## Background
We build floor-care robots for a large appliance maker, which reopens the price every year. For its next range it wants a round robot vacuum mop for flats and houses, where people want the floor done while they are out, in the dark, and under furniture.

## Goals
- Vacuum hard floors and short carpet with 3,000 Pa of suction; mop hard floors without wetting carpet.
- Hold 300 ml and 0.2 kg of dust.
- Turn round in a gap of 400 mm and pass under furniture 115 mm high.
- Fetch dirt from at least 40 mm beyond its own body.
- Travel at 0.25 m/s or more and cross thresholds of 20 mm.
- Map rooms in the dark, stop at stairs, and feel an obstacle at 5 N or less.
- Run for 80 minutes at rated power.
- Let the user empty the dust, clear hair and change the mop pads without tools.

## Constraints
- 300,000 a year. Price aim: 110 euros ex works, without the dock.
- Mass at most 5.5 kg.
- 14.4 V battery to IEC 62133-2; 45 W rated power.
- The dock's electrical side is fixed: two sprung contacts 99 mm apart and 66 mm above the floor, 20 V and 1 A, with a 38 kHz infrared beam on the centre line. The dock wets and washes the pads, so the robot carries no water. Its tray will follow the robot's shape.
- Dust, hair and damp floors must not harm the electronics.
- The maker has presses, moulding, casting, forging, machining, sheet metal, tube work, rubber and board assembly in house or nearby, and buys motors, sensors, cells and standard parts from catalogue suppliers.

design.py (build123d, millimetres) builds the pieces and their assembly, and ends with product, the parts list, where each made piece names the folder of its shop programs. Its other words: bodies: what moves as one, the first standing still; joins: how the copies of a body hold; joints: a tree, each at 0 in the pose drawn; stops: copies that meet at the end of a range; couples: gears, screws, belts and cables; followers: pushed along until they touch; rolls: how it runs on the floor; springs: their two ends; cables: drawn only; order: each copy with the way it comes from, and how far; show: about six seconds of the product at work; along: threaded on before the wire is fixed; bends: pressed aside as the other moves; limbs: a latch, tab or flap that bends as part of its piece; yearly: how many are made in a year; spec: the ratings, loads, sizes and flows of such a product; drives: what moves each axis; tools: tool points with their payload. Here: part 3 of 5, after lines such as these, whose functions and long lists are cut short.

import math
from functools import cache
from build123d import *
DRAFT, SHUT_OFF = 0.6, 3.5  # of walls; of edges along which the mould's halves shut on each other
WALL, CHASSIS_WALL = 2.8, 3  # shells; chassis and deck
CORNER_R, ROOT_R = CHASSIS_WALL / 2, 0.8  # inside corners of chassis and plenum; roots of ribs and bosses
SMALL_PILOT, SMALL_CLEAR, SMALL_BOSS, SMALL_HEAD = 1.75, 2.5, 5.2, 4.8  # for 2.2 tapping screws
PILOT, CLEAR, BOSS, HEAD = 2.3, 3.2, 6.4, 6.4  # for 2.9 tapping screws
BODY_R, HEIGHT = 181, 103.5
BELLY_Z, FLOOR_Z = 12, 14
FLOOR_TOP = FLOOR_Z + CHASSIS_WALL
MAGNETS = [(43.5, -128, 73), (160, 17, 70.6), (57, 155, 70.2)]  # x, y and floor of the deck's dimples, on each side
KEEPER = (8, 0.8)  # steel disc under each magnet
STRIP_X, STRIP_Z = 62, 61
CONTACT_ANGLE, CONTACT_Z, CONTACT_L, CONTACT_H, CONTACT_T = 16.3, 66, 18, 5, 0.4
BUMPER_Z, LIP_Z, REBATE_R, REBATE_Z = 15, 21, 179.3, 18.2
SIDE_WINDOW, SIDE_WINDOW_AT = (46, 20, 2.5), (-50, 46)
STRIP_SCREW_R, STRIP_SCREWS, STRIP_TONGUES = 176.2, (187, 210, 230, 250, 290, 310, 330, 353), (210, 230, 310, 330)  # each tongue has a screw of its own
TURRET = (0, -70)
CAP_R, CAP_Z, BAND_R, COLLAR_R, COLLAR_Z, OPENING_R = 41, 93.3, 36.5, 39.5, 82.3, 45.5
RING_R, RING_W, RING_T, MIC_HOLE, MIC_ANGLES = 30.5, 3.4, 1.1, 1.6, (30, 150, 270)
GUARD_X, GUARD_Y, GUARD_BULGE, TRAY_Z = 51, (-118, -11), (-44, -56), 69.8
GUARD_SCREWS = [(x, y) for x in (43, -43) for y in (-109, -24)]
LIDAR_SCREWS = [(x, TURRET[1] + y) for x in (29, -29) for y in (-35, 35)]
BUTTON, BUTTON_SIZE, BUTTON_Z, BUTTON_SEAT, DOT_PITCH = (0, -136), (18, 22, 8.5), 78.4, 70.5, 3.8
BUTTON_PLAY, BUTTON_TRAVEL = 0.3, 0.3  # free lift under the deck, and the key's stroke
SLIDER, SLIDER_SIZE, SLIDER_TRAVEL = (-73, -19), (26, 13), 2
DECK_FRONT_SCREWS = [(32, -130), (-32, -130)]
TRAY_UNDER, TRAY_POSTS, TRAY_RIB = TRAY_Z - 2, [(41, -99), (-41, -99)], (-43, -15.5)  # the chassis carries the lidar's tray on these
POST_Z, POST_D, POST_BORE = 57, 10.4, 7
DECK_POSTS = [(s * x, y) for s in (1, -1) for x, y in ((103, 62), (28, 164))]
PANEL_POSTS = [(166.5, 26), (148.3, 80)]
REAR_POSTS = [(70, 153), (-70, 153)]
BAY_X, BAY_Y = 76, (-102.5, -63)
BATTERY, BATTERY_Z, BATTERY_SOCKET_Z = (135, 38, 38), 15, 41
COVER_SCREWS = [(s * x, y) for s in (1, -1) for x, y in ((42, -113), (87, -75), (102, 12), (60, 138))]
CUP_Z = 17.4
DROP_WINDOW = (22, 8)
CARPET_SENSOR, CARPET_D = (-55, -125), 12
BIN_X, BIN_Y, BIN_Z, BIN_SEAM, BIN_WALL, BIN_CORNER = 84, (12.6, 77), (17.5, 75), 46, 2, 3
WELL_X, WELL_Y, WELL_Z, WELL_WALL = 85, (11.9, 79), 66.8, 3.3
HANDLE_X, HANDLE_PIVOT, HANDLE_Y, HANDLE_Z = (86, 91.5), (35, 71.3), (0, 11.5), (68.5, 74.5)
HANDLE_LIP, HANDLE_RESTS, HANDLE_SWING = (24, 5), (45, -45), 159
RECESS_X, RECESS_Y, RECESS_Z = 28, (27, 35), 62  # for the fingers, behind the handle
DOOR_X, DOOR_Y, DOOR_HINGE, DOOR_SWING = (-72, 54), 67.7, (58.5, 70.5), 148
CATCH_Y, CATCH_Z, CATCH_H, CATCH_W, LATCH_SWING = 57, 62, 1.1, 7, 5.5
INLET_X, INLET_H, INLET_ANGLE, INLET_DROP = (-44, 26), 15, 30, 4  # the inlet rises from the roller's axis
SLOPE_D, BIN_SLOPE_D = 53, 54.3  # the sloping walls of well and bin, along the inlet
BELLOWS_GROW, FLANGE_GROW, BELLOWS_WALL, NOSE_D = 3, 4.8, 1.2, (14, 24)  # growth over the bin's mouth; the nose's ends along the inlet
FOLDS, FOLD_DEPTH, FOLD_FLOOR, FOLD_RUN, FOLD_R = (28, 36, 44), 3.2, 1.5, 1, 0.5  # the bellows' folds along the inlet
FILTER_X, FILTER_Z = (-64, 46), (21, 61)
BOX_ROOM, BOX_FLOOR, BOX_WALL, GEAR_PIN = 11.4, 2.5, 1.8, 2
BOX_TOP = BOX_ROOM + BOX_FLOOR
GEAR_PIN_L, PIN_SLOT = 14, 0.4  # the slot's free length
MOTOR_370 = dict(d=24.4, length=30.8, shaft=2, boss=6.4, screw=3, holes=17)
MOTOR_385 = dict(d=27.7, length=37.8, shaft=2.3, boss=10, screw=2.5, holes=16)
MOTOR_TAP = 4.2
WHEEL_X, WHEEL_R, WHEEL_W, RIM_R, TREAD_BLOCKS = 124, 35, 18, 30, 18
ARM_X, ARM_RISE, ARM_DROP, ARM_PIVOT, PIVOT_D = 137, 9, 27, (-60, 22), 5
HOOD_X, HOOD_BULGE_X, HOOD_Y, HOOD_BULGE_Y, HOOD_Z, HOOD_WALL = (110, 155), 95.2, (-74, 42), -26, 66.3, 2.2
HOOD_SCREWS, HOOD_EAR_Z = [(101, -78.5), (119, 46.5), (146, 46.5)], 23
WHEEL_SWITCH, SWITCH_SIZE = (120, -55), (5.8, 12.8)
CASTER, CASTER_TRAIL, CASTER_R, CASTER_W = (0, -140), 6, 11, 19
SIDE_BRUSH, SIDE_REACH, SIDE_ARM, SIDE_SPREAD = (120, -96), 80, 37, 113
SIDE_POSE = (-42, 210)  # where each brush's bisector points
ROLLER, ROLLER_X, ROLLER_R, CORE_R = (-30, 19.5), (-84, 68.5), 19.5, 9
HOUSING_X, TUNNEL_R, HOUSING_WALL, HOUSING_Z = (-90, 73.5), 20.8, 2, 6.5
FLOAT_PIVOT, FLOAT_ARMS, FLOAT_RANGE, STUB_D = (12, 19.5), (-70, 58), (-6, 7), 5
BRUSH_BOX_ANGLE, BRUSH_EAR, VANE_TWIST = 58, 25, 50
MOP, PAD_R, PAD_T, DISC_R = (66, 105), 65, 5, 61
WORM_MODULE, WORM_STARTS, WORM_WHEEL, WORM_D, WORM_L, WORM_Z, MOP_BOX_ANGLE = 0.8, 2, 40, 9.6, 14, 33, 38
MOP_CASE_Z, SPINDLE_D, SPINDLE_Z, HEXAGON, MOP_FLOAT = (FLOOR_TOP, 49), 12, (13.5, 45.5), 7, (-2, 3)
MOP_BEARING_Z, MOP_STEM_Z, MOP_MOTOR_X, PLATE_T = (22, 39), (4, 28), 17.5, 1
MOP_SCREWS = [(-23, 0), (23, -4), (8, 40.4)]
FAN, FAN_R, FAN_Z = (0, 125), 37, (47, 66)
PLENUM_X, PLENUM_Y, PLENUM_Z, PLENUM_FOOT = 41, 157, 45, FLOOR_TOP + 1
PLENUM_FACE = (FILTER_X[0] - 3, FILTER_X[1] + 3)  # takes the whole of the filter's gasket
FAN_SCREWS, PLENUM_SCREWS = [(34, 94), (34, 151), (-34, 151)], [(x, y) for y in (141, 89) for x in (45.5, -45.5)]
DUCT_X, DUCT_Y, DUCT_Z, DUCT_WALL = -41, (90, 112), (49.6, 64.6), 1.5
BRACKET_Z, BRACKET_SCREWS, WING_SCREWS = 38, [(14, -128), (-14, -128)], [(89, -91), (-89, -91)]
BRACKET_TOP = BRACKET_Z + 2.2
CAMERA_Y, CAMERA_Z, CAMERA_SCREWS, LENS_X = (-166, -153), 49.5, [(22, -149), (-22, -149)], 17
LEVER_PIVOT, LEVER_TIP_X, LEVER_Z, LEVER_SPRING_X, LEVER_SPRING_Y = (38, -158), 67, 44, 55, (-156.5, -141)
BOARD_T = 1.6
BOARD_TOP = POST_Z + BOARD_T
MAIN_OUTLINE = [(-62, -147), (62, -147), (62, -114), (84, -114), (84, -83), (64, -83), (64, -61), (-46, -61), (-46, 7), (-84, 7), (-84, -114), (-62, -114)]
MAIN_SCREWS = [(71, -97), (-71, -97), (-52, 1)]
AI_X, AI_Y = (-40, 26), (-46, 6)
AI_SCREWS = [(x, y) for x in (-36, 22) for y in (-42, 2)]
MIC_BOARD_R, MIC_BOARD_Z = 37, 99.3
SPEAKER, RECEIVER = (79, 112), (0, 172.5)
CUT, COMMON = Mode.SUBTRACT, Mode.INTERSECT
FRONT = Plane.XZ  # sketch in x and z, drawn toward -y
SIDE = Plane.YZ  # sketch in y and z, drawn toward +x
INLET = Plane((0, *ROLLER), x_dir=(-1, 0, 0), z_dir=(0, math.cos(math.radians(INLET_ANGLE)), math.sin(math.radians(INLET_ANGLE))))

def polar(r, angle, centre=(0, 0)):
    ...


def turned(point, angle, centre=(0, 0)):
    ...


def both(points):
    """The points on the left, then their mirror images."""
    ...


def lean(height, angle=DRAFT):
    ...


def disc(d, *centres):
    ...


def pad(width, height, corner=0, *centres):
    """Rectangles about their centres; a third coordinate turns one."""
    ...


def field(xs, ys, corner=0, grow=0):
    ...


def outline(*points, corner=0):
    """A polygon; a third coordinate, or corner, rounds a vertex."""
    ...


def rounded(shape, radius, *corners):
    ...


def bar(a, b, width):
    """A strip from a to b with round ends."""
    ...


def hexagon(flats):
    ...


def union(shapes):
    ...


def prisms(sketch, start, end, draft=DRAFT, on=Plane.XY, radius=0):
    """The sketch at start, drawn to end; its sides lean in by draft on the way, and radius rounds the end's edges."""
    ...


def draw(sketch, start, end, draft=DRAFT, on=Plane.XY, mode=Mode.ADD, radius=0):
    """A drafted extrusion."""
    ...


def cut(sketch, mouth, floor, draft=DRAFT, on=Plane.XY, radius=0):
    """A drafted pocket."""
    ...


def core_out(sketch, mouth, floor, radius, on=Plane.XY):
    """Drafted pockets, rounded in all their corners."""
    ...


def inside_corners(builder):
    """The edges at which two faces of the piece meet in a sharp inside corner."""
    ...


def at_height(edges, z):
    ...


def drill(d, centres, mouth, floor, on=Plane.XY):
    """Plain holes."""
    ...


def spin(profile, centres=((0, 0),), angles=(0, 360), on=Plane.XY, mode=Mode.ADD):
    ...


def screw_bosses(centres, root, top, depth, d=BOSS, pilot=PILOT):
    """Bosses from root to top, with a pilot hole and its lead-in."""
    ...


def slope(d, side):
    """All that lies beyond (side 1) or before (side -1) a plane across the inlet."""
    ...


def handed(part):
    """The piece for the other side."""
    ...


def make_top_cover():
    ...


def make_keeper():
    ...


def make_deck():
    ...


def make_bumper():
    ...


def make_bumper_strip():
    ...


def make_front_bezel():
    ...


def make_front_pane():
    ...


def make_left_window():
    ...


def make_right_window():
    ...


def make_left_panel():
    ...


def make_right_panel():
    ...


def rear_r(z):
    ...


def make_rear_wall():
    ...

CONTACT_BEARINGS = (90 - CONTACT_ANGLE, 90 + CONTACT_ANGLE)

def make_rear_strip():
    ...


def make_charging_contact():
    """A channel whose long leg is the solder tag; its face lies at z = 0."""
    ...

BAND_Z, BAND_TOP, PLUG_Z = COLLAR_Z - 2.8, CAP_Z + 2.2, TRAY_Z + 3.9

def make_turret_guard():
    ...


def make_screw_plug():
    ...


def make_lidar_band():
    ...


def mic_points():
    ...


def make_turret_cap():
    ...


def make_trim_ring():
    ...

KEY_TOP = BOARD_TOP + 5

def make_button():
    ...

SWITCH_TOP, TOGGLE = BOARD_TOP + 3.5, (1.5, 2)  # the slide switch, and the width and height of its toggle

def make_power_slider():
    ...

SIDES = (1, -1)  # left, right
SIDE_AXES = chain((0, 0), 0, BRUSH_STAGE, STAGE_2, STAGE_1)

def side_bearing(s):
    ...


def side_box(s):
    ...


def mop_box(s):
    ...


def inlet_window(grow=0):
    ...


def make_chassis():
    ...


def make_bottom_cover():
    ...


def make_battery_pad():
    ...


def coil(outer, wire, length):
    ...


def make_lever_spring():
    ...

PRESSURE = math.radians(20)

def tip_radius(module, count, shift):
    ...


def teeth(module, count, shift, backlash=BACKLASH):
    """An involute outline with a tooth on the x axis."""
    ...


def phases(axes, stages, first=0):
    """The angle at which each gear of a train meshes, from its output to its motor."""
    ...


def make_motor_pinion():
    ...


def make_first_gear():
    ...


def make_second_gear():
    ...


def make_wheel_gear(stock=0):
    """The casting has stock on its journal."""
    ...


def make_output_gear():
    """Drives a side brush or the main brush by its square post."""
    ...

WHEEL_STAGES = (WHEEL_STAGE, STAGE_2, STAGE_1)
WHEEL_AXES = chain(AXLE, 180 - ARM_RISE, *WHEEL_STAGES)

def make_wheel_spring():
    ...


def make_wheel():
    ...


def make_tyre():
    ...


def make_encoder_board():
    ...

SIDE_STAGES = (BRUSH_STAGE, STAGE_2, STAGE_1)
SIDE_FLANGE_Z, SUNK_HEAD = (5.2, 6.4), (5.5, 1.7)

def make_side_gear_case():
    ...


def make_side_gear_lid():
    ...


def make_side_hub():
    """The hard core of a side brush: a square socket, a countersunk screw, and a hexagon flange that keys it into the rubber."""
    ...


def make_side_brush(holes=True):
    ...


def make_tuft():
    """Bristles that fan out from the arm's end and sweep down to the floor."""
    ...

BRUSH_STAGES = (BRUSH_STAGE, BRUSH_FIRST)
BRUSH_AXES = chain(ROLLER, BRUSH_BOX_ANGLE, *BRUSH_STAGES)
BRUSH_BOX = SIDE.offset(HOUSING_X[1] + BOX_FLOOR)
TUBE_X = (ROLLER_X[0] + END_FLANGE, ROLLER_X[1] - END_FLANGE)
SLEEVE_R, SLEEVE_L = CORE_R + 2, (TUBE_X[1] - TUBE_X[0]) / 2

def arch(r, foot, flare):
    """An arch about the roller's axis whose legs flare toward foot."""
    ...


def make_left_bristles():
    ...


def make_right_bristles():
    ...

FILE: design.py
def folded(rows):
    """A solid whose skin runs through those places and growths, all round the bin's mouth."""
    (first, _), *_, (last, _) = rows
    with BuildPart() as duct:
        with BuildSketch(Plane((-INLET_X[0], -INLET_DROP, 0), x_dir=(1, 0, 0), z_dir=(0, -1, 0))):
            add(outline((-2, first), *[(grow, d, *corner) for d, grow, *corner in rows], (-2, last)))
        sweep(path=inlet_window().wire())
        draw(inlet_window(-2), first, last, 0)
    return duct.part


def folds(under=0):
    """Each bend of the folds, so far under their skin: its place along the inlet, its growth over the bin's mouth, and its radius."""
    half, crest = FOLD_FLOOR / 2 + under * math.tan(math.atan2(FOLD_DEPTH, FOLD_RUN) / 2), BELLOWS_GROW - under
    return [(*bend, FOLD_R) for d in FOLDS for bend in ((d - half - FOLD_RUN, crest), (d - half, crest - FOLD_DEPTH), (d + half, crest - FOLD_DEPTH), (d + half + FOLD_RUN, crest))]


def bellows_bore():
    (first, crest, _), *_, (last, *_) = bends = folds(BELLOWS_WALL)
    return folded([(10, 0.1), (first - 3, 0.1), (first - 1, crest), *bends, (last + 1, crest), (SLOPE_D, 0.1), (SLOPE_D + 30, 0.1)])


def make_bellows():
    """Drawn along the inlet: a nose and its shoulder that are bonded to the brush housing, folds about the head's pivot, and a flange that seals against the bin."""
    local = lambda solids: [s.moved(INLET.location.inverse()) for s in solids]
    with BuildPart() as bellows:
        add(folded([(NOSE_D[0], BELLOWS_GROW), *folds(), (SLOPE_D, BELLOWS_GROW)]))
        add(local(prisms(arch(TUNNEL_R + HOUSING_WALL, HOUSING_Z, -lean(ROLLER[1] - HOUSING_Z)), *HOUSING_X, 0, SIDE)), mode=CUT)
        draw(inlet_window(1.5), *NOSE_D, 0)
        draw(inlet_window(FLANGE_GROW), SLOPE_D, SLOPE_D + 1.5, 0)
        add(bellows_bore(), mode=CUT)
        lifted = disc(2 * ROLLER_R + 0.2, turned(ROLLER, FLOAT_RANGE[0], FLOAT_PIVOT))  # the nose keeps out of the roller's whole way
        add(local(prisms(arch(TUNNEL_R + 0.3, 0, 0.2) + lifted, *HOUSING_X, 0, SIDE)), mode=CUT)
    return bellows.part


# ---------------------------------------------------------------- mops

LEAD_ANGLE = math.asin(WORM_STARTS * WORM_MODULE / WORM_D)
AXIAL_MODULE = WORM_MODULE / math.cos(LEAD_ANGLE)
WORM_Y, WORM_PITCH = (AXIAL_MODULE * WORM_WHEEL + WORM_D) / 2, math.pi * AXIAL_MODULE
WORM_LEAD, WORM_HUB, WORM_RELIEF = WORM_STARTS * WORM_PITCH, (7, 6), 2.4
WORM_COLLAR, WORM_JOURNAL, WORM_BEARING_D = (5.4, 2), (4, 4), 9  # the free end runs in a 684 bearing, which takes the thrust
WORM_BEARING_X = -WORM_L / 2 - WORM_COLLAR[1]
WORM_TIP, WORM_ROOT = WORM_D / 2 + WORM_MODULE, WORM_D / 2 - 1.25 * WORM_MODULE
WORM_GROOVE = WORM_PITCH / 2 - 2 * 1.25 * WORM_MODULE * math.tan(PRESSURE) + 0.08  # width at the root
PLATE_SIZE = (26, 27)
MOP_SPRING = (8, 0.6, SPINDLE_Z[1] - 3 - MOP_STEM_Z[1] - 3)


def mop_plan(grow=0):
    wheel_room = 17.8 + grow
    plan = disc(2 * wheel_room) + field((WORM_BEARING_X + 0.2, MOP_MOTOR_X + 7.5), (WORM_Y - 14.3, WORM_Y + 14.3), 1.5 + grow, grow)
    return rounded(plan, 3 - grow, *[(waist.X, waist.Y) for waist in plan.vertices() if waist.Y > 1 and math.isclose(math.hypot(waist.X, waist.Y), wheel_room, abs_tol=0.01)])


def mop_saddle(grow=0, s=1):
    """The motor's way through the end wall."""
    return prisms(disc(MOTOR_385["d"] + 0.1 + 2 * grow, (WORM_Y, WORM_Z)), s * (MOP_MOTOR_X + 6), s * 80, 0, SIDE)


def mop_half(half, outside, boss_end):
    """What case and lid share: a tray from the split to that height, with ears, a bearing's boss, the motor's saddle and slots for its plate. It is filled with 2 g of synthetic grease."""
    way = math.copysign(1, outside - WORM_Z)
    floor = outside - 2 * way
    draw(mop_plan(2), WORM_Z, outside, radius=2.5)
    draw(union([bar(p, (p[0] * 0.7, p[1] * 0.7), 6) for p in MOP_SCREWS]), WORM_Z, WORM_Z + 2 * way, 0)
    axis, r, shoulder = SIDE.offset(WORM_BEARING_X), WORM_BEARING_D / 2, -WORM_JOURNAL[1]
    spin([(0, -0.5), (r + 2, -0.5), (r + 2, shoulder - 2.4), (0, shoulder - 2.6)], [(WORM_Y, WORM_Z)], (0, 180) if way > 0 else (180, 360), axis)
    cut(mop_plan(), WORM_Z, floor, radius=1)
    draw(disc(25), floor + way, boss_end)
    fillet(at_height(inside_corners(half), floor), 1)
    spin([(0, 1), (r - 0.01, 1), (r - 0.01, shoulder), (r - 1, shoulder), (r - 1, shoulder - 0.6), (0, shoulder - 0.6)], [(WORM_Y, WORM_Z)], on=axis, mode=CUT)  # case and lid clamp the worm's bearing
    ribs = [(x, WORM_Y + s * 9) for s in SIDES for x in (MOP_MOTOR_X - PLATE_T - 0.95, MOP_MOTOR_X + 0.95)]
    draw(pad(1.8, 5, 0, *ribs), floor, floor - 3 * way, 0)
    draw(pad(PLATE_T + 1, 23, 0, (MOP_MOTOR_X - PLATE_T / 2, WORM_Y)), floor, WORM_Z + way * (PLATE_SIZE[1] / 2 + 0.05), 0)
    drill(MOTOR_385["d"] + 0.1, [(WORM_Y, WORM_Z)], MOP_MOTOR_X, MOP_MOTOR_X + 12, SIDE)
    drill(SMALL_CLEAR, MOP_SCREWS, WORM_Z, WORM_Z + 2 * way)


@cache
def make_left_mop_case():
    bottom, seat = MOP_CASE_Z[0], MOP_BEARING_Z[0]
    with BuildPart() as case:
        mop_half(case, bottom, seat + 5)
        spin([(0, bottom), (9.3, bottom), (8.98, bottom + 0.5), (8.98, seat - 1.6), (8.3, seat - 1.6), (8.3, seat), (10.48, seat), (10.48, seat + 4.6), (10.8, seat + 5), (0, seat + 5)], mode=CUT)  # seats of the seal and the 6801 bearing
    return case.part


def make_right_mop_case():
    return handed(make_left_mop_case())


@cache
def make_left_mop_lid():
    top, seat = MOP_CASE_Z[1], MOP_BEARING_Z[1]
    with BuildPart() as lid:
        mop_half(lid, top, seat)
        spin([(0, seat), (10.8, seat), (10.49, seat + 0.4), (10.49, seat + 5), (9.2, seat + 5), (9.1, top - 2, 1), (0, top - 2)], mode=CUT)
    return lid.part


def make_right_mop_lid():
    return handed(make_left_mop_lid())


PLATE_HOLES = [(0, s * MOTOR_385["holes"] / 2) for s in SIDES]


def make_motor_plate():
    with BuildPart() as plate:
        draw(pad(*PLATE_SIZE, 1.5) - disc(MOTOR_385["boss"] + 0.1) - disc(MOTOR_385["screw"] + 0.2, *PLATE_HOLES), 0, PLATE_T, 0)
    return plate.part


def make_worm():
    """Right-handed, two starts; z runs from the thread's free end toward the motor."""
    flank = (WORM_TIP + 0.2 - WORM_ROOT) * math.tan(PRESSURE)
    groove = outline((WORM_ROOT, -WORM_GROOVE / 2), (WORM_TIP + 0.2, -WORM_GROOVE / 2 - flank), (WORM_TIP + 0.2, WORM_GROOVE / 2 + flank), (WORM_ROOT, WORM_GROOVE / 2))
    turn = Solid.sweep(Plane.XZ * groove.faces()[0], Wire([Edge.make_helix(WORM_LEAD, WORM_LEAD, WORM_ROOT)]), is_frenet=True)
    hub, length = WORM_HUB[0] / 2, WORM_L + WORM_HUB[1]
    collar, journal, shoulder, end = WORM_COLLAR[0] / 2, WORM_JOURNAL[0] / 2 + 0.004, -WORM_COLLAR[1], -WORM_COLLAR[1] - WORM_JOURNAL[1]
    with BuildPart() as worm:
        spin([(0, end), (journal - 0.3, end), (journal, end + 0.3), (journal, shoulder), (collar, shoulder), (collar, 0), (WORM_TIP - 0.6, 0), (WORM_TIP, 0.6),
              (WORM_TIP, WORM_L), (hub, WORM_L), (hub, length), (0, length)], angles=(90, 450))
        for k in range(-WORM_STARTS, math.ceil(WORM_L / WORM_PITCH) + 1):
            add(turn.moved(Pos(0, 0, k * WORM_PITCH)), mode=CUT)
        drill(MOTOR_385["shaft"] - 0.02, [(0, 0)], end, length)
        drill(WORM_RELIEF, [(0, 0)], end, WORM_L)  # only the hub is a press fit
    return worm.part


WHEEL_FACE, WHEEL_BACKLASH, WHEEL_LEAD = 6, 0.14, WORM_PITCH * WORM_WHEEL / math.tan(LEAD_ANGLE)  # of the worm wheel


def make_mop_spindle(hobbed=True):
    """Its wheel has helical teeth at the worm's lead angle."""
    low, high = SPINDLE_Z
    twist = 360 * WHEEL_FACE / WHEEL_LEAD
    section = teeth(AXIAL_MODULE, WORM_WHEEL, 0, WHEEL_BACKLASH) if hobbed else disc(2 * tip_radius(AXIAL_MODULE, WORM_WHEEL, 0)).faces()[0]
    r, under, over, shoulder = SPINDLE_D / 2 + 0.04, MOP_BEARING_Z[0] + 5, MOP_BEARING_Z[1], MOP_STEM_Z[1] + MOP_FLOAT[0]
    with BuildPart() as spindle:
        if hobbed:
            loft([Pos(0, 0, WORM_Z + s * WHEEL_FACE / 2) * Rot(0, 0, s * twist / 2) * section for s in SIDES], ruled=True)
        else:
            add([half for s in SIDES for half in prisms(section, WORM_Z, WORM_Z + s * WHEEL_FACE / 2)])
        for s in SIDES:
            cut(disc(25.6) - disc(13), WORM_Z + s * WHEEL_FACE / 2, WORM_Z + 1.2 * s, 3)
        spin([(0, low), (r - 0.5, low), (r - lean(under - low, 0.7), low + 0.5), (r, under), (7.1, under), (7.2, WORM_Z), (7.1, over), (r, over), (r - lean(high - over, 0.7), high - 0.5), (r - 0.5, high), (0, high)])
        cut(disc(8.9), high, shoulder)
        cut(hexagon(HEXAGON + 0.45), low, shoulder)
    return spindle.part


def make_spring_plug():
    with BuildPart() as plug:
        spin([(2.6, -3), (4.2, -3), (4.47, -2.6), (4.47, 0), (5.5, 0), (5.5, 1), (0, 1), (0, -0.6), (2.6, -0.6)])
    return plug.part


def make_mop_spring():
    return coil(*MOP_SPRING)


def make_mop_stem():
    with BuildPart() as stem:
        draw(hexagon(HEXAGON), 0, MOP_STEM_Z[1] - MOP_STEM_Z[0], 0)
    return stem.part


DISC_Z, PAD_HOLE_R = PAD_T + 1, 18


def make_mop_disc():
    hub_top, foot = SPINDLE_Z[0] - MOP_FLOAT[1], MOP_STEM_Z[0]
    with BuildPart() as mop:
        spin([(0, foot - 2), (PAD_HOLE_R - 2, foot - 2, 1.5), (PAD_HOLE_R - 0.5, DISC_Z), (DISC_R, DISC_Z), (DISC_R - 0.1, DISC_Z + WALL, 1.5),
              (PAD_HOLE_R - 2, DISC_Z + WALL), (PAD_HOLE_R - 3.8, foot), (6.6, foot), (6.2, hub_top), (0, hub_top)])
        draw(union([bar(polar(6, a), polar(PAD_HOLE_R - 2.4, a), 1.6) for a in range(30, 390, 60)]), DISC_Z + WALL - 0.5, foot - 0.5, -DRAFT)
        cut(hexagon(HEXAGON), hub_top, foot, 0)  # moulded round the stem
    return mop.part


def pad_outline():
    """The pile ends in a waved edge."""
    lobes = 30
    return [(*polar(PAD_R + 0.4 if k % 2 else PAD_R - 2.4, 180 * k / lobes), 6) for k in range(2 * lobes)]


def make_mop_pad():
    with BuildPart() as cloth:
        draw(outline(*[p[:2] for p in pad_outline()]), 0, PAD_T, 0)
        fillet(cloth.edges().filter_by(Axis.Z), pad_outline()[0][2])
        drill(2 * PAD_HOLE_R, [(0, 0)], 0, PAD_T)
    return cloth.part


# ---------------------------------------------------------------- dust bin and air path

FILTER_DEPTH, GASKET_T = 8, 3
BIN_MAGNET, BIN_MAGNET_SIZE = (-63, 63.8), (8, 3)  # above the main board, so that its field passes through the Hall switch that lies flat there
SEAL_GAP, SEAL_T = 1, 1.5  # the door's foam, as squeezed and free
LUG_T, KNUCKLE_T, KNUCKLE_R, TONGUE_T, TONGUE_W = 4, 6, 3, 1.1, 13
DOOR_Z = (BIN_Z[0] + 0.25, BIN_Z[1] - 0.25)
KNUCKLES_Z = [z + s * (LUG_T + 0.2 + KNUCKLE_T / 2) for s, z in zip(SIDES, DOOR_Z)]
TONGUE_X = DOOR_X[0] - 0.5  # the latch's inner face


def bin_section(inset=0):
    return field((-BIN_X, BIN_X), BIN_Z, BIN_CORNER - inset, -inset)

def finger_recess(grow=0):
    (floor, top), z = RECESS_Y, RECESS_Z - grow
    with BuildPart(mode=Mode.PRIVATE) as recess:
        draw(field((-RECESS_X, RECESS_X), (RECESS_Z, 100), 6 + grow, grow), -BIN_Y[0], -BIN_SEAM, on=FRONT)
        draw(outline((0, z), (floor + 1.2 * grow, z), (top + 1.2 * grow + 0.6 * grow, BIN_Z[1]), (0, BIN_Z[1])), -BIN_X, BIN_X, 0, SIDE, COMMON)
    return recess.part


def make_bin_front():
    size, depth = BIN_MAGNET_SIZE
    with BuildPart() as shell:
        draw(bin_section(), -BIN_SEAM, -BIN_Y[0], on=FRONT)
        add(slope(BIN_SLOPE_D, -1), mode=CUT)
        add(finger_recess(), mode=CUT)
        with BuildPart(mode=CUT):
            draw(field((-BIN_X, BIN_X), BIN_Z, 1.6, -BIN_WALL), -BIN_SEAM, -BIN_Y[0] - BIN_WALL, on=FRONT)
            add(slope(BIN_SLOPE_D + BIN_WALL, -1), mode=CUT)
            add(finger_recess(BIN_WALL), mode=CUT)
        fillet(inside_corners(shell), BIN_WALL / 2)
        draw(pad(12, 1.5, 0, *[(x, HANDLE_Z[0] - 0.75) for x in HANDLE_RESTS]), -BIN_Y[0] - 1, 3 - BIN_Y[0], 0, FRONT)
        for s in SIDES:
            draw(disc(6.4, HANDLE_PIVOT), s * (BIN_X - BIN_WALL / 2), s * (HANDLE_X[0] - 0.2), 0, SIDE)
        draw(disc(size + 3, BIN_MAGNET), -BIN_Y[0], -BIN_Y[0] - depth - 1.4, on=FRONT)
        cut(bin_section(0.97), -BIN_SEAM, 1.5 - BIN_SEAM, 0, FRONT)  # step of the weld
        cut(inlet_window(), BIN_SLOPE_D - 1, BIN_SLOPE_D + BIN_WALL + 1, 0, INLET)
        for s in SIDES:
            drill(2.98, [HANDLE_PIVOT], s * HANDLE_X[0], s * (BIN_X - BIN_WALL - 1), SIDE)
        drill(size + 0.05, [BIN_MAGNET], -BIN_Y[0], -BIN_Y[0] - depth, FRONT)
    return shell.part


def filter_window(grow=0):
    return field(FILTER_X, FILTER_Z, 3 + grow, grow)


def bin_funnel(inset=0):
    """The rear half seen from above: its walls lead to the door's opening, and leave a scoop for the latch on the right."""
    (right, left), knee, mouth, slant = DOOR_X, BIN_SEAM + 1.5, DOOR_Y - SEAL_GAP, 1.15 * inset
    return outline((-BIN_X - 1, BIN_SEAM - 2), (BIN_X + 1, BIN_SEAM - 2), (BIN_X + 1, knee - slant), (left - 1.8 * inset, mouth), (right + inset, mouth),
                   (right - 0.2 + inset, CATCH_Y - 5 - 0.6 * inset, BIN_WALL / 2 + inset), (-BIN_X - 1, knee - slant))


def make_bin_back():
    """Open across its rear end, which the door shuts."""
    x, y = DOOR_HINGE
    lug = outline((x - KNUCKLE_R - 0.6, y - 7), (x + 12.2, y - 16), (x + 12, y - 7.8), (x - KNUCKLE_R + 0.1, y + 7.1, KNUCKLE_R))
    with BuildPart() as shell:
        draw(bin_section(), -BIN_SEAM, -BIN_Y[1], on=FRONT)
        cut(field((-100, 100), (BIN_SEAM, 100)) - bin_funnel() - lug, 0, 80, 0)
        with BuildPart(mode=CUT):
            draw(field((0, BIN_X), (DOOR_Z[0] + LUG_T, DOOR_Z[1] - LUG_T)), -y - KNUCKLE_R - 1, -BIN_SEAM, on=FRONT)
            draw(lug - bin_funnel(), 0, 80, 0, mode=COMMON)
        draw(bin_section(1.03), -BIN_SEAM, 1.5 - BIN_SEAM, 0, FRONT)
        with BuildPart(mode=CUT) as funnel:
            draw(bin_section(BIN_WALL), 1.5 - BIN_SEAM, -BIN_Y[1], on=FRONT)
            draw(bin_funnel(BIN_WALL), 0, 80, 0, mode=COMMON)
            fillet(funnel.edges().filter_by(lambda edge: edge.length > 10 and abs((edge % 0.5).Y) > 0.1), BIN_WALL / 2)
        cut(field((0, DOOR_X[1] - BIN_WALL - 0.4), (DOOR_Z[0] + BIN_WALL, DOOR_Z[1] - BIN_WALL)), 3 - DOOR_Y, -DOOR_Y, 0, FRONT)  # the slanted wall ends in a land, flush with the seal
        side = DOOR_X[0] - 0.1
        draw(outline((side + 0.5, CATCH_Y), (side - CATCH_H, CATCH_Y), (side - CATCH_H, CATCH_Y + 0.6), (side + 0.5, CATCH_Y + 4)), CATCH_Z - CATCH_W / 2, CATCH_Z + CATCH_W / 2, 0)
        drill(2.98, [DOOR_HINGE], 0, 80)
    return shell.part


def door_plan(inset=0):
    return field(DOOR_X, DOOR_Z, 0.6, -inset)


def latch_window():
    return prisms(field((CATCH_Y - 0.1, CATCH_Y + 4.2), (CATCH_Z - CATCH_W / 2 - 0.3, CATCH_Z + CATCH_W / 2 + 0.3)), TONGUE_X + 0.1, -2 * BIN_X, 0, SIDE)


def make_bin_door():
    """Hinged on the left. It carries the mesh and the filter's pocket; a finger pulls its tongue off the bin's catch."""
    back, (x, y), outer = BIN_Y[1], DOOR_HINGE, TONGUE_X - TONGUE_T
    tongue = outline((DOOR_X[0] + 1, DOOR_Y), (DOOR_X[0] + 1, DOOR_Y + 2), (outer + 0.05, DOOR_Y + 2, 1.2), (outer, DOOR_Y), (outer + 0.12, CATCH_Y - 2), (outer + 0.15, CATCH_Y - 4),
                     (TONGUE_X - 0.7, CATCH_Y - 4), (TONGUE_X - 0.12, CATCH_Y - 2), (TONGUE_X, DOOR_Y))
    with BuildPart() as door:
        draw(door_plan(), -DOOR_Y, -back, on=FRONT)
        core_out(field(DOOR_X, DOOR_Z, 0, -BIN_WALL - 0.4) - filter_window(2), -DOOR_Y, BIN_WALL - back, BIN_WALL / 2, FRONT)
        cut(filter_window(), -back, FILTER_DEPTH - back, on=FRONT)
        cut(filter_window(-1.8), FILTER_DEPTH - back, -DOOR_Y, 0, FRONT)
        with BuildPart():
            draw(pad(20, KNUCKLE_T, 0, *[(x, z) for z in KNUCKLES_Z]), -DOOR_Y, -back, on=FRONT)
            draw(outline((DOOR_X[1] - 1, DOOR_Y), (x + KNUCKLE_R + 0.05, DOOR_Y), (x + KNUCKLE_R, y + KNUCKLE_R, KNUCKLE_R), (DOOR_X[1] - 1, y + KNUCKLE_R)), 0, 80, 0, mode=COMMON)
        draw(tongue, CATCH_Z - TONGUE_W / 2, CATCH_Z + TONGUE_W / 2, 0)
        draw(field((outer - 3, outer + 0.5), (CATCH_Z - TONGUE_W / 2, CATCH_Z + TONGUE_W / 2)), 2.4 - CATCH_Y, 4 - CATCH_Y, 0, FRONT)  # lip for the finger
        add(latch_window(), mode=CUT)
        drill(3.2, [DOOR_HINGE], 0, 80)
    return door.part


def make_door_seal():
    with BuildPart() as seal:
        draw(door_plan() - door_plan(BIN_WALL + 0.4), 0, SEAL_T, 0)
    return seal.part


FLAP_X, FLAP_Y, FLAP_ROOT, FLAP_T, FLAP_SWING = (INLET_X[0] - 2, INLET_X[1] + 2), (-INLET_DROP - INLET_H / 2 - 2, 7.7), 4.5, 0.5, 70
FLAP_PLACE = INLET.location * Pos(-sum(FLAP_X) / 2, 0, BIN_SLOPE_D + BIN_WALL)


def make_bin_flap():
    """Bonded along its upper edge; the draught lifts it, and it falls shut so that no dust runs out."""
    with BuildPart() as flap:
        draw(pad(FLAP_X[1] - FLAP_X[0], FLAP_Y[1] - FLAP_Y[0], 1, (0, sum(FLAP_Y) / 2)), 0, FLAP_T, 0)
    return flap.part


def handle_heels():
    """Bevels that let the arms' ends turn over the deck."""
    y, low = HANDLE_PIVOT[0], HANDLE_Z[0]
    return [prisms(outline((y + 0.9, low), (y + 3.4, low), (y + 3.4, low + 2.6)), s * (HANDLE_X[0] - 0.5), s * (HANDLE_X[1] + 0.5), 0, SIDE)[0] for s in SIDES]


def make_bin_handle():
    (inner, outer), (front, back), (low, high), (y, z) = HANDLE_X, HANDLE_Y, HANDLE_Z, HANDLE_PIVOT

    def plan(inset, end):
        return outline((inset - outer, end), (inset - outer, front + inset, 6 - inset), (outer - inset, front + inset, 6 - inset), (outer - inset, end),
                       (inner + inset, end), (inner + inset, back - inset, 1 + inset), (-inner - inset, back - inset, 1 + inset), (-inner - inset, end))

    with BuildPart() as handle:
        draw(plan(0, y + 2.9), low, high)
        add(handle_heels(), mode=CUT)
        fillet(handle.faces().sort_by(Axis.Z)[-1].edges(), 0.8)
        draw(pad(HANDLE_LIP[0], 2 * HANDLE_LIP[1], 3, (0, back)), high - 1.8, high, 0)  # lip over the bin's recess
        core_out(plan(1.7, y) - pad(1.4, 30, 0, *[(x, front) for x in range(-75, 76, 15)]) - pad(400, 4.6, 0, (0, y)), low, high - 1.8, 0.9)
        drill(3.2, [HANDLE_PIVOT], -outer, outer, SIDE)
    return handle.part


def make_filter_frame():
    """Soft, and larger than its pocket: it seals there and holds by friction. A tab pulls it out."""
    back = BIN_Y[1]
    tab = bar((FILTER_X[0], sum(FILTER_Z) / 2), (FILTER_X[0] + 14, sum(FILTER_Z) / 2), 10)
    with BuildPart() as frame:
        draw(filter_window(0.3), -back, FILTER_DEPTH - 0.3 - back, on=FRONT)
        cut(filter_window(-1.9), FILTER_DEPTH - 0.3 - back, 1.2 - back, on=FRONT)
        cut(field(FILTER_X, FILTER_Z, 1, -4) - tab, -back, 1.2 - back, 0, FRONT)
    return frame.part


FILTER_SIZE = (FILTER_X[1] - FILTER_X[0], FILTER_Z[1] - FILTER_Z[0])
FILTER_PLACE = FRONT.location * Pos(sum(FILTER_X) / 2, sum(FILTER_Z) / 2, -BIN_Y[1])


def make_filter_gasket():
    with BuildPart() as gasket:
        draw(pad(*FILTER_SIZE, 3) - pad(FILTER_SIZE[0] - 8, FILTER_SIZE[1] - 8, 1), 0, GASKET_T, 0)
    return gasket.part


def plenum_plan(inset=0):
    front, back = WELL_Y[1] + inset, PLENUM_Y - inset
    return outline((inset - PLENUM_X, front), (PLENUM_X - inset, front), (PLENUM_X - inset, back, 7 - inset), (inset - PLENUM_X, back, 7 - inset))


def grille():
    return pad(15.6, 4.4, 1, *[(x, z) for x in (-27, -9, 9, 27) for z in (27.3, 33.1, 38.9)])


def plenum_ears(grow=0):
    return bar(*PLENUM_SCREWS[:2], 7 + 2 * grow) + bar(*PLENUM_SCREWS[2:], 7 + 2 * grow)


def make_plenum():
    with BuildPart() as plenum:
        draw(field(PLENUM_FACE, (WELL_Y[1] - 1, WELL_Y[1] + WELL_WALL)), PLENUM_FOOT, WELL_Z)
        cut(field(PLENUM_FACE, (WELL_Y[1] - 1, WELL_Y[1] - 2), grow=1), PLENUM_FOOT, WELL_Z, 0)  # the face is upright, and squeezes the gasket evenly
        draw(plenum_plan(), PLENUM_FOOT, PLENUM_Z)
        fillet(at_height(plenum.edges(), PLENUM_Z) - inside_corners(plenum), CHASSIS_WALL)
        fillet(inside_corners(plenum), CORNER_R)
        draw(plenum_ears(), HOOD_EAR_Z, HOOD_EAR_Z + 2.2, 0)
        cut(rounded(plenum_plan(CHASSIS_WALL), 2, *both([(PLENUM_X, WELL_Y[1])])), PLENUM_FOOT, PLENUM_Z - CHASSIS_WALL, radius=CORNER_R)
        cut(grille(), -WELL_Y[1], -WELL_Y[1] - 5, DRAFT, FRONT)
        screw_bosses(FAN_SCREWS, PLENUM_Z - 0.5, FAN_EAR_Z - 1.5, 8.8)
        drill(32, [FAN], PLENUM_Z, PLENUM_Z - 4)
        drill(CLEAR, PLENUM_SCREWS, HOOD_EAR_Z, HOOD_EAR_Z + 3)
    return plenum.part


def make_plenum_seal():
    with BuildPart() as seal:
        draw(plenum_plan() - plenum_plan(CHASSIS_WALL + 0.4), 0, 1.5, 0)
    return seal.part


FAN_EAR_Z = 53.5


def make_fan_seal():
    with BuildPart() as seal:
        draw(disc(46) - disc(33), 0, 3, 0)
    return seal.part


def duct_plan(inset=0, start=DUCT_X):
    """Straight on the fan's snout, then flaring to the width of the vent."""
    front, back = DUCT_Y[0] + inset, DUCT_Y[1] - inset
    return outline((start, front), (start, back), (-70, back, 150), (-160, back + 15), (-160, front))


DUCT_END_R = rear_r(DUCT_Z[1]) - WALL - 9


def make_fan_duct():
    low, high = DUCT_Z
    with BuildPart() as duct:
        draw(duct_plan(), low, high, 0)
        cut(duct_plan(DUCT_WALL), low + DUCT_WALL, high - DUCT_WALL, 0)
        draw(disc(2 * DUCT_END_R), low, high, 0, mode=COMMON)  # ends short of the wall, so that the air spreads to all slots
    return duct.part


def make_muffler():
    with BuildPart() as foam:
        draw(pad(55, 17, 2), 0, 2, 0)
    return foam.part


# ---------------------------------------------------------------- boards


def make_main_board():
    with BuildPart() as board:
        draw(outline(*MAIN_OUTLINE, corner=2) - disc(2.7, *MAIN_SCREWS) - disc(CLEAR, *DECK_FRONT_SCREWS) - disc(7.2, *TRAY_POSTS), 0, BOARD_T, 0)
    return board.part


def make_vision_board():
    with BuildPart() as board:
        draw(field(AI_X, AI_Y, 2) - disc(2.7, *AI_SCREWS), 0, BOARD_T, 0)
    return board.part


def make_microphone_board():
    with BuildPart() as board:
        draw(disc(2 * MIC_BOARD_R) - disc(0.5, *mic_points()), 0, 1, 0)
    return board.part


def make_microphone_gasket():
    with BuildPart() as gasket:
        draw(disc(9) - disc(3), 0, 1.5, 0)
    return gasket.part


SPREADER = (30, 28, 3)


def make_heat_spreader():
    with BuildPart() as plate:
        draw(pad(*SPREADER[:2], 2), 0, SPREADER[2], 0)
    return plate.part


# ---------------------------------------------------------------- bought parts


def screw(d, length, head, height, point):
    """A pan head with a cross recess; point is the length of its tip's cone."""
    tip = 0.1 * d if point > 0.5 else 0.38 * d
    with BuildPart() as part:
        spin([(0, -length), (tip, -length), (d / 2, point - length), (d / 2, 0), (head / 2, 0), (head / 2, height, 0.5 * height), (0, height)])
        cut(pad(0.55 * head, 0.14 * head) + pad(0.14 * head, 0.55 * head), height, 0.45 * height, 0)
    return part.part


def tapping(d, length):
    return screw(d, length, 1.9 * d, 0.83 * d, 0.8 * d)


def countersunk(d, length):
    """A tapping screw whose head's face lies at z = 0."""
    head, sunk = SUNK_HEAD
    with BuildPart() as part:
        spin([(0, -length), (0.1 * d, -length), (d / 2, 0.8 * d - length), (d / 2, -sunk), (head / 2 - 0.02, -0.42), (head / 2 - 0.02, 0), (0, 0)])
        cut(pad(0.55 * head, 0.14 * head) + pad(0.14 * head, 0.55 * head), 0, -1.3, 0)
    return part.part


def pin(d, length):
    with BuildPart() as part:
        spin([(0, 0), (0.4 * d, 0), (d / 2, 0.1 * d), (d / 2, length - 0.1 * d), (0.4 * d, length), (0, length)])
    return part.part


def knurled_pin(d, length, knurl):
    """A pin with a straight knurl from z = 0 on."""
    with BuildPart() as part:
        add(pin(d, length))
        cut(union([outline(polar(0.44 * d, a), polar(0.52 * d, a - 9), polar(0.52 * d, a + 9)) for a in range(15, 375, 30)]), 0, knurl, 0)
    return part.part


def ring(outer, inner, height):
    with BuildPart() as part:
        draw(disc(outer) - disc(inner) if inner else disc(outer), 0, height, 0)
    return part.part


def bearing(bore, outside, width):
    """Its inner and outer ring."""
    split = bore + 0.32 * (outside - bore)
    return ring(split, bore, width), ring(outside, split + 0.4, width)


def e_clip():
    with BuildPart() as clip:
        draw(disc(9) - disc(4) - field((0, 5), (-1.7, 1.7)), 0, 0.7, 0)
    return clip.part


def motor_can(motor):
    """The front face lies at z = 0, the can below it."""
    r, length, boss, bore = motor["d"] / 2, motor["length"], motor["boss"] / 2, motor["shaft"] / 2 + 0.03
    with BuildPart() as can:
        spin([(bore, 2), (boss, 2), (boss, 0), (r, 0, 0.8), (r, -length, 0.5), (boss, -length), (boss, -length - 1.6), (bore, -length - 1.6), (bore, 3 - length), (r - 3.5, 3 - length), (r - 3.5, -4.5), (bore, -4.5)])
        drill(motor["screw"], [(0, s * motor["holes"] / 2) for s in SIDES], 0, -MOTOR_TAP)
    return can.part


def motor_rotor(motor, front, tail=1.5, flat=0.4):
    r, length = motor["d"] / 2 - 4, motor["length"]
    with BuildPart() as rotor:
        draw(disc(motor["shaft"]), -length - tail, front, 0)
        draw(disc(2 * r), 3.1 - length, -4.6, 0)
        if flat:
            cut(field((motor["shaft"] / 2 - flat - 0.01, 2), (-2, 2)), front, front - 5, 0)
    return rotor.part


def motor_threads(motor):
    pitch = {3: 0.5, 2.5: 0.45}[motor["screw"]]
    return [{"male": False, "d": motor["screw"], "pitch": pitch, "from": [0, s * motor["holes"] / 2, 0], "to": [0, s * motor["holes"] / 2, -MOTOR_TAP]} for s in SIDES]


def make_battery():
    with BuildPart() as pack:
        draw(pad(BATTERY[1], BATTERY[2], 8, (0, BATTERY[2] / 2)), -BATTERY[0] / 2, BATTERY[0] / 2, 0, SIDE)
        draw(pad(9, 10, 0.5, (0, BATTERY_SOCKET_Z - BATTERY_Z)), BATTERY[0] / 2, BATTERY[0] / 2 + 6, 0, SIDE)  # the pack's socket
    return pack.part


def make_fan():
    low, high = FAN_Z
    snout = field([y - s * DUCT_WALL for y, s in zip(DUCT_Y, (-1, 1))], [z - s * DUCT_WALL for z, s in zip(DUCT_Z, (-1, 1))], 0, 0.25)
    with BuildPart() as fan:
        spin([(0, low), (FAN_R, low, 2), (FAN_R, high, 4), (22, high), (21, high + 2), (0, high + 2)], [FAN])
        draw(snout, -10, DUCT_X - 6, 0, SIDE)
        draw(union([bar(FAN, p, 10) for p in FAN_SCREWS]), FAN_EAR_Z, FAN_EAR_Z + 2, 0)
        draw(pad(34, 26, 4, FAN), high + 2, high + 3.6, 0)  # the motor's own driver board
        spin([(0, low), (15, low), (15, low + 1.6), (FAN_R - 1.8, low + 1.6), (FAN_R - 1.8, high - 2, 2.4), (2.05, high - 2), (2.05, high + 1.5), (0, high + 1.5)], [FAN], mode=CUT)
        cut(offset_of(snout, -1.4), -8, DUCT_X - 6, 0, SIDE)
        drill(6, FAN_SCREWS, FAN_EAR_Z, FAN_EAR_Z + 2)
    return fan.part


def offset_of(sketch, amount):
    box = sketch.bounding_box()
    return field((box.min.X, box.max.X), (box.min.Y, box.max.Y), 0, amount)


def make_impeller():
    low, high = FAN_Z
    with BuildPart() as impeller:
        spin([(0, high - 7), (5, high - 7), (9, high - 4), (27, high - 4), (27, high - 2.6), (2, high - 2.6), (2, high + 1.4), (0, high + 1.4)])
        draw(union([bar(polar(13, a), polar(26, a + 35), 1.2) for a in range(0, 360, 40)]), high - 4, low + 2.4, 0)
    return impeller.part


def make_grommet():
    with BuildPart() as grommet:
        spin([(1.5, -1.5), (4.3, -1.5), (4.3, 0), (3, 0), (3, 2), (4.3, 2), (4.3, 3.5), (1.5, 3.5)])
    return grommet.part


LIDAR_Z = (65.4, 72.8, 77, 92.5)  # underside, top of the base, top of the neck, top of the rotor


def make_lidar():
    under, base, neck, _ = LIDAR_Z
    with BuildPart() as lidar:
        draw(disc(75, TURRET) + disc(27, GUARD_BULGE) - pad(6, 12, 0, (0, TURRET[1] + 36)), under, base, 0)
        draw(disc(58, TURRET), base, neck, 0)
        draw(disc(22, GUARD_BULGE), under, under - 2, 0)
        draw(union([bar(p, ((p[0] + TURRET[0]) / 2, (p[1] + TURRET[1]) / 2), 6) for p in LIDAR_SCREWS]), TRAY_Z, TRAY_Z + 1.4, 0)
        drill(SMALL_CLEAR, LIDAR_SCREWS, TRAY_Z, TRAY_Z + 2)
        drill(20.1, [TURRET], neck, under + 2)
    return lidar.part


def make_lidar_head():
    under, _, neck, top = LIDAR_Z
    with BuildPart() as head:
        spin([(0, under + 2.1), (10, under + 2.1), (10, neck + 0.4), (30, neck + 0.4), (30, top, 2), (0, top)])
        drill(8, both([(7, (COLLAR_Z + CAP_Z) / 2 - 0.5)]), 31, 24, FRONT)
    return head.part


def make_camera():
    with BuildPart() as camera:
        draw(field((-30, 30), CAMERA_Y, 1.5), BRACKET_TOP, CAMERA_Z + 9, 0)
        draw(union([bar((x, y), (x, CAMERA_Y[1] - 2), 6) for x, y in CAMERA_SCREWS]), BRACKET_TOP, BRACKET_TOP + 1.6, 0)
        drill(SMALL_CLEAR, CAMERA_SCREWS, BRACKET_TOP, BRACKET_TOP + 2)
        spin([(0, 0), (7.5, 0), (7.5, 3), (6.6, 3), (3, 1.4), (2.2, 1.4), (1, 2.2), (0, 2.2)], both([(LENS_X, CAMERA_Z)]), on=FRONT.offset(-CAMERA_Y[0]))
    return camera.part


def make_drop_sensor():
    """Emitter and receiver look down; a spring arm at each end catches under the floor."""
    half, width = DROP_WINDOW[0] / 2 - 0.05, DROP_WINDOW[1] - 0.2
    side = [(half - 2.2, BELLY_Z + 1), (half - 2.2, 23), (half - 0.9, 23), (half - 0.9, BELLY_Z + 0.6), (half - 0.3, BELLY_Z + 0.6), (half + 0.55, FLOOR_Z - 0.3), (half + 0.55, FLOOR_Z - 0.02), (half, FLOOR_Z - 0.02), (half, 25)]
    with BuildPart() as sensor:
        draw(outline(*side, *[(-x, z) for x, z in side[::-1]]), -width / 2, width / 2, 0, FRONT)
        draw(pad(14, width + 2.4), FLOOR_TOP, FLOOR_TOP + 1.2, 0)
        cut(pad(6.5, 5, 0.8, (4.2, 0), (-4.2, 0)), BELLY_Z + 1, BELLY_Z + 1.8, 0)
    return sensor.part


def make_carpet_sensor():
    r, seat = CARPET_D / 2, FLOOR_TOP + 3
    with BuildPart() as sensor:
        spin([(0, BELLY_Z + 1), (r, BELLY_Z + 1, 0.6), (r, seat), (r + 1.5, seat), (r + 1.5, seat + 1), (r, seat + 1), (r, seat + 3), (0, seat + 3)])
    return sensor.part


def make_wall_sensor():
    back = lambda z: lean(z - FLOOR_TOP) - HOOD_X[1] - 0.02
    low, high = SIDE_WINDOW_AT[1] - 6, SIDE_WINDOW_AT[1] + 6
    with BuildPart() as sensor:
        draw(outline((back(low), low), (back(high), high), (-161.5, high), (-161.5, low)), 33, 51, 0, FRONT)
        drill(5, [(y, SIDE_WINDOW_AT[1]) for y in (-46, -38)], -161.5, -160.5, SIDE)
    return sensor.part


def make_interrupter():
    with BuildPart() as fork:
        draw(pad(5, 7.6), BRACKET_Z - 1, LEVER_Z + 2.5, 0)
        cut(pad(5, 3.6), LEVER_Z + 2.5, LEVER_Z - 2, 0)
    return fork.part


def make_wheel_switch():
    """A microswitch. The motor holds its lever pressed in by 3 mm, as drawn, and leaves it when the arm drops."""
    rest, low = WHEEL_AXES[3][1] + MOTOR_370["d"] / 2 + 0.02, HOOD_Z - 6.5
    with BuildPart() as switch:
        draw(pad(*SWITCH_SIZE), low, HOOD_Z, 0)
        draw(pad(SWITCH_SIZE[0] + 2, SWITCH_SIZE[1]), HOOD_Z, HOOD_Z + 1, 0)
        draw(outline((6, low), (6.3, low), (1.6, rest), (-5, rest), (-5, rest + 0.3), (1.5, rest + 0.3)), -2, 2, 0, SIDE)
    return switch.part


def block(width, depth, height, corner=0):
    with BuildPart() as part:
        draw(pad(width, depth, corner), 0, height, 0)
    return part.part


def make_speaker():
    with BuildPart() as speaker:
        draw(pad(32, 20, 3), 0, 15, 0)
        cut(pad(24, 11, 5, (0, 7.5)), -10, -9, 0, FRONT)
    return speaker.part


def make_key():
    with BuildPart() as key:
        draw(pad(6, 6), BOARD_TOP, KEY_TOP - 1.4, 0)
        drill(3.6, [(0, 0)], KEY_TOP, KEY_TOP - 3 - BUTTON_TRAVEL)
    return key.part


def make_slide_switch():
    with BuildPart() as switch:
        draw(pad(9, 3.6), BOARD_TOP, SWITCH_TOP, 0)
        cut(pad(TOGGLE[0] + SLIDER_TRAVEL, TOGGLE[0] + 0.1), SWITCH_TOP, SWITCH_TOP - TOGGLE[1], 0)
    return switch.part


def make_filter():
    """Pleated HEPA medium."""
    width, height, pleats, depth = FILTER_SIZE[0] - 4.1, FILTER_SIZE[1] - 4.1, 18, FILTER_DEPTH - 2
    zigzag = [(width * (k / (2 * pleats) - 0.5), 1.2 + (depth - 0.9) * (k % 2)) for k in range(2 * pleats + 1)]
    with BuildPart() as pack:
        draw(outline(*[(x, -z) for x, z in zigzag], *[(x, -z - 0.9) for x, z in zigzag[::-1]]), -height / 2, height / 2, 0, Plane.XZ.rotated((180, 0, 0)))
        draw(pad(width, height, 1.2), 0, FILTER_DEPTH, 0, mode=COMMON)
    return pack.part


# ---------------------------------------------------------------- places

OVER = Rot(180, 0, 0)  # turns a piece upside down
WHEEL_SHAFT, LONG_SHAFT, WORM_SHAFT, ENCODER_SHAFT = 8, 13.4, 22, 5.4  # how far the motors' shafts stand out
ENCODER_DISC, SEAL, HOOK_DISC = (14, 2.5), (18, 3), 120
CHIP_T, THERMAL_PAD_T = 1.2, 1


def at(points, z, frame=Location()):
    return [frame * Pos(p[0], p[1], z) for p in points]


def under(points, z, frame=Location()):
    return [place * OVER for place in at(points, z, frame)]


def train(frame, axes, stages, first=0):
    """The place of each gear, from the output to the motor's pinion."""
    return [frame * Pos(*axis) * Rot(0, 0, phase) for axis, phase in zip(axes, phases(axes, stages, first))]


def arm_frame(s):
    return Plane((s * ARM_X, 0, 0), x_dir=(0, s, 0), z_dir=(s, 0, 0)).location


def on_arm(s, points):
    return [(s * y, z) for y, z in points]


def mop_axle(s, x, way):
    """A frame on the worm's axis, whose z points along way."""
    return mop_box(s) * Plane((s * x, WORM_Y, WORM_Z), x_dir=(0, s * way, 0), z_dir=(s * way, 0, 0)).location


WHEEL_TRAINS = [train(arm_frame(s), on_arm(s, WHEEL_AXES), WHEEL_STAGES) for s in SIDES]
SIDE_TRAINS = [train(side_box(s), SIDE_AXES, SIDE_STAGES, pose - side_bearing(s)) for s, pose in zip(SIDES, SIDE_POSE)]
BRUSH_TRAIN = train(BRUSH_BOX.location, BRUSH_AXES, BRUSH_STAGES)
WHEEL_MOTORS = [arm_frame(s) * Pos(*on_arm(s, WHEEL_AXES)[3], -BOX_FLOOR) * Rot(0, 0, -s * ARM_RISE) for s in SIDES]
SIDE_MOTORS = [side_box(s) * Pos(*SIDE_AXES[3], BOX_TOP) * OVER for s in SIDES]
BRUSH_MOTOR = BRUSH_BOX.location * Pos(*BRUSH_AXES[2], -BOX_FLOOR) * Rot(0, 0, BRUSH_BOX_ANGLE)
MOP_MOTORS = [mop_axle(s, MOP_MOTOR_X, -1) for s in SIDES]
WORMS = [mop_axle(s, -WORM_L / 2, 1) * Rot(0, 0, 90 + 90 * s - 360 * WORM_L / 2 / WORM_LEAD) for s in SIDES]
ENCODERS = [motor * Pos(0, 0, -MOTOR_370["length"]) * Rot(0, 180, 0) for motor in WHEEL_MOTORS]
WHEELS = [gears[0] * Pos(0, 0, WHEEL_X - ARM_X) for gears in WHEEL_TRAINS]
SIDE_HUBS = [Pos(s * SIDE_BRUSH[0], SIDE_BRUSH[1]) * Rot(0, 0, pose) for s, pose in zip(SIDES, SIDE_POSE)]
MOPS = [mop_box(s) for s in SIDES]
ROLLER_AXIS = SIDE.location * Pos(*ROLLER)
SLEEVES = [ROLLER_AXIS * Pos(0, 0, x) * Rot(0, 0, -VANE_TWIST / 2) for x in (TUBE_X[0] + SLEEVE_L, TUBE_X[0])]
CASTER_AXIS = SIDE.location * Pos(CASTER[1] + CASTER_TRAIL, CASTER_R)
CONTACTS = [Plane((*polar(rear_r(CONTACT_Z) + 0.3, a), CONTACT_Z), x_dir=(*polar(1, a - 90), 0), z_dir=(*polar(-1, a), 0)).location for a in CONTACT_BEARINGS]
MIC_BOARD = Pos(*TURRET, MIC_BOARD_Z + 1) * Rot(0, 180, 0)
SLIDER_ON = (SLIDER[0] + SLIDER_TRAVEL / 2, SLIDER[1])
POSTS = DECK_POSTS + both(PANEL_POSTS) + REAR_POSTS
STRIP_PORTS = [polar(STRIP_SCREW_R, a) for a in STRIP_SCREWS]


def motor_bolts(motors, motor, grip):
    return [place for m in motors for place in at([(0, s * motor["holes"] / 2) for s in SIDES], grip, m)]


if __name__ == "__main__":
    small_short, small_long, short_screw, long_screw, fan_screw = tapping(2.2, 6.5), tapping(2.2, 9.5), tapping(2.9, 6.5), tapping(2.9, 9.5), tapping(2.9, 13)
    m3, m2_5, m2_5_short, hub_screw = screw(3, 6, 5.6, 2.4, 0.36), screw(2.5, 5, 5, 2.1, 0.3), screw(2.5, 4, 5, 2.1, 0.3), countersunk(2.9, 13)
    can_370, can_385 = motor_can(MOTOR_370), motor_can(MOTOR_385)
    wheel_rotor, side_rotor = motor_rotor(MOTOR_370, WHEEL_SHAFT, ENCODER_SHAFT), motor_rotor(MOTOR_370, LONG_SHAFT)
    brush_rotor, mop_rotor = motor_rotor(MOTOR_385, LONG_SHAFT), motor_rotor(MOTOR_385, WORM_SHAFT, flat=0)
    inner_6800, outer_6800 = bearing(10, 19, 5)
    inner_6801, outer_6801 = bearing(12, 21, 5)
    inner_688, outer_688 = bearing(8, 16, 5)
    inner_683, outer_683 = bearing(3, 7, 3)
    inner_684, outer_684 = bearing(WORM_JOURNAL[0], WORM_BEARING_D, WORM_JOURNAL[1])
    pinion, first_gear, second_gear, wheel_gear, output_gear = make_motor_pinion(), make_first_gear(), make_second_gear(), make_wheel_gear(), make_output_gear()
    gear_pin, pivot_pin, handle_pin, washer, grommet = pin(GEAR_PIN, GEAR_PIN_L), pin(PIVOT_D, 60), knurled_pin(3, 10, 4), ring(7, 3.2, 0.5), make_grommet()
    wheel, tyre, wheel_spring, wheel_switch = make_wheel(), make_tyre(), make_wheel_spring(), make_wheel_switch()
    encoder_board, encoder_disc = make_encoder_board(), ring(ENCODER_DISC[0], MOTOR_370["shaft"] + 0.04, ENCODER_DISC[1])
    side_case, side_lid, side_hub, side_brush, tuft = make_side_gear_case(), make_side_gear_lid(), make_side_hub(), make_side_brush(), make_tuft()
    left_bristles, right_bristles = make_left_bristles(), make_right_bristles()
    plate, worm, spindle, spring_plug, mop_spring = make_motor_plate(), make_worm(), make_mop_spindle(), make_spring_plug(), make_mop_spring()
    stem, mop_disc, mop_pad, mop_magnet = make_mop_stem(), make_mop_disc(), make_mop_pad(), ring(8, 0, 3)
    shaft_seal, fastener = ring(SEAL[0], SPINDLE_D - 0.2, SEAL[1]), ring(HOOK_DISC, 2 * PAD_HOLE_R, DISC_Z - PAD_T)
    lever_spring, interrupter, drop_sensor, contact = make_lever_spring(), make_interrupter(), make_drop_sensor(), make_charging_contact()
    keeper, cover_magnet, screw_plug, mic_gasket, box_screw = make_keeper(), ring(6, 0, 2), make_screw_plug(), make_microphone_gasket(), tapping(2.9, 22)
    gear_trains = WHEEL_TRAINS + SIDE_TRAINS

    assembly = Compound(children=[
        Location() * make_chassis(),  # Chassis-1
        Location() * make_bottom_cover(),  # Bottom cover-1

        *[p * long_screw for p in under(COVER_SCREWS, CUP_Z - 1.8)],  # Bottom screw
        Pos(0, sum(BAY_Y) / 2, BATTERY_Z) * make_battery(),  # Battery-1
        Pos(0, sum(BAY_Y) / 2, FLOOR_Z) * make_battery_pad(),  # Battery pad-1
        Location() * make_deck(),  # Deck-1
        *[p * long_screw for p in at(DECK_FRONT_SCREWS, BOARD_TOP + 1.6)],  # Deck screw
        *[p * long_screw for p in under(POSTS, POST_Z - WALL)],  # Post screw
        Location() * make_left_panel(),  # Left panel-1
        Location() * make_right_panel(),  # Right panel-1
        Location() * make_rear_wall(),  # Rear wall-1
        Location() * make_rear_strip(),  # Rear strip-1
        *[p * contact for p in CONTACTS],  # Charging contact
        Pos(*RECEIVER, STRIP_Z) * block(14, 3, 5, 0.5),  # Dock receiver-1
        Location() * make_top_cover(),  # Top cover-1
        *[Pos(*p) * keeper for p in both(MAGNETS)],  # Keeper
        *[Pos(x, y, z + KEEPER[1]) * cover_magnet for x, y, z in both(MAGNETS)],  # Cover magnet
        Location() * make_bumper(),  # Bumper-1
        Location() * make_bumper_strip(),  # Bumper strip-1
        *[p * small_long for p in under(STRIP_PORTS, BUMPER_Z + 1.8)],  # Strip screw
        Location() * make_front_bezel(),  # Front bezel-1
        Location() * make_front_pane(),  # Front pane-1
        Location() * make_left_window(),  # Left window-1
        Location() * make_right_window(),  # Right window-1
        Location() * make_lidar(),  # Lidar base-1
        Pos(*TURRET) * make_lidar_head(),  # Lidar head-1
        *[p * small_short for p in at(LIDAR_SCREWS, TRAY_Z + 1.4)],  # Lidar screw
        Location() * make_turret_guard(),  # Turret guard-1
        *[p * small_short for p in at(GUARD_SCREWS, TRAY_Z + 1.8)],  # Guard screw
        *[p * screw_plug for p in at(GUARD_SCREWS, PLUG_Z)],  # Screw plug
        Pos(*TURRET) * make_lidar_band(),  # Lidar band-1
        Pos(*TURRET) * make_turret_cap(),  # Turret cap-1
        Pos(*TURRET, HEIGHT - RING_T) * make_trim_ring(),  # Trim ring-1
        MIC_BOARD * make_microphone_board(),  # Microphone board-1
        *[p * mic_gasket for p in at(mic_points(), MIC_BOARD_Z + 1, Pos(*TURRET))],  # Microphone gasket
        Pos(*BUTTON) * make_button(),  # Button-1
        Pos(*BUTTON) * make_key(),  # Key switch-1
        Pos(*BUTTON, KEY_TOP - 3) * ring(3.5, 0, 3),  # Key plunger-1
        Pos(*SLIDER_ON) * make_power_slider(),  # Power slider-1
        Pos(*SLIDER) * make_slide_switch(),  # Power switch-1
        Pos(*SLIDER_ON, SWITCH_TOP - TOGGLE[1]) * block(TOGGLE[0], TOGGLE[0], 2 * TOGGLE[1]),  # Power switch toggle-1
        Pos(0, 0, POST_Z) * make_main_board(),  # Main board-1
        Pos(0, 0, POST_Z) * make_vision_board(),  # Vision board-1
        *[p * small_short for p in at(MAIN_SCREWS + AI_SCREWS, BOARD_TOP)],  # Board screw
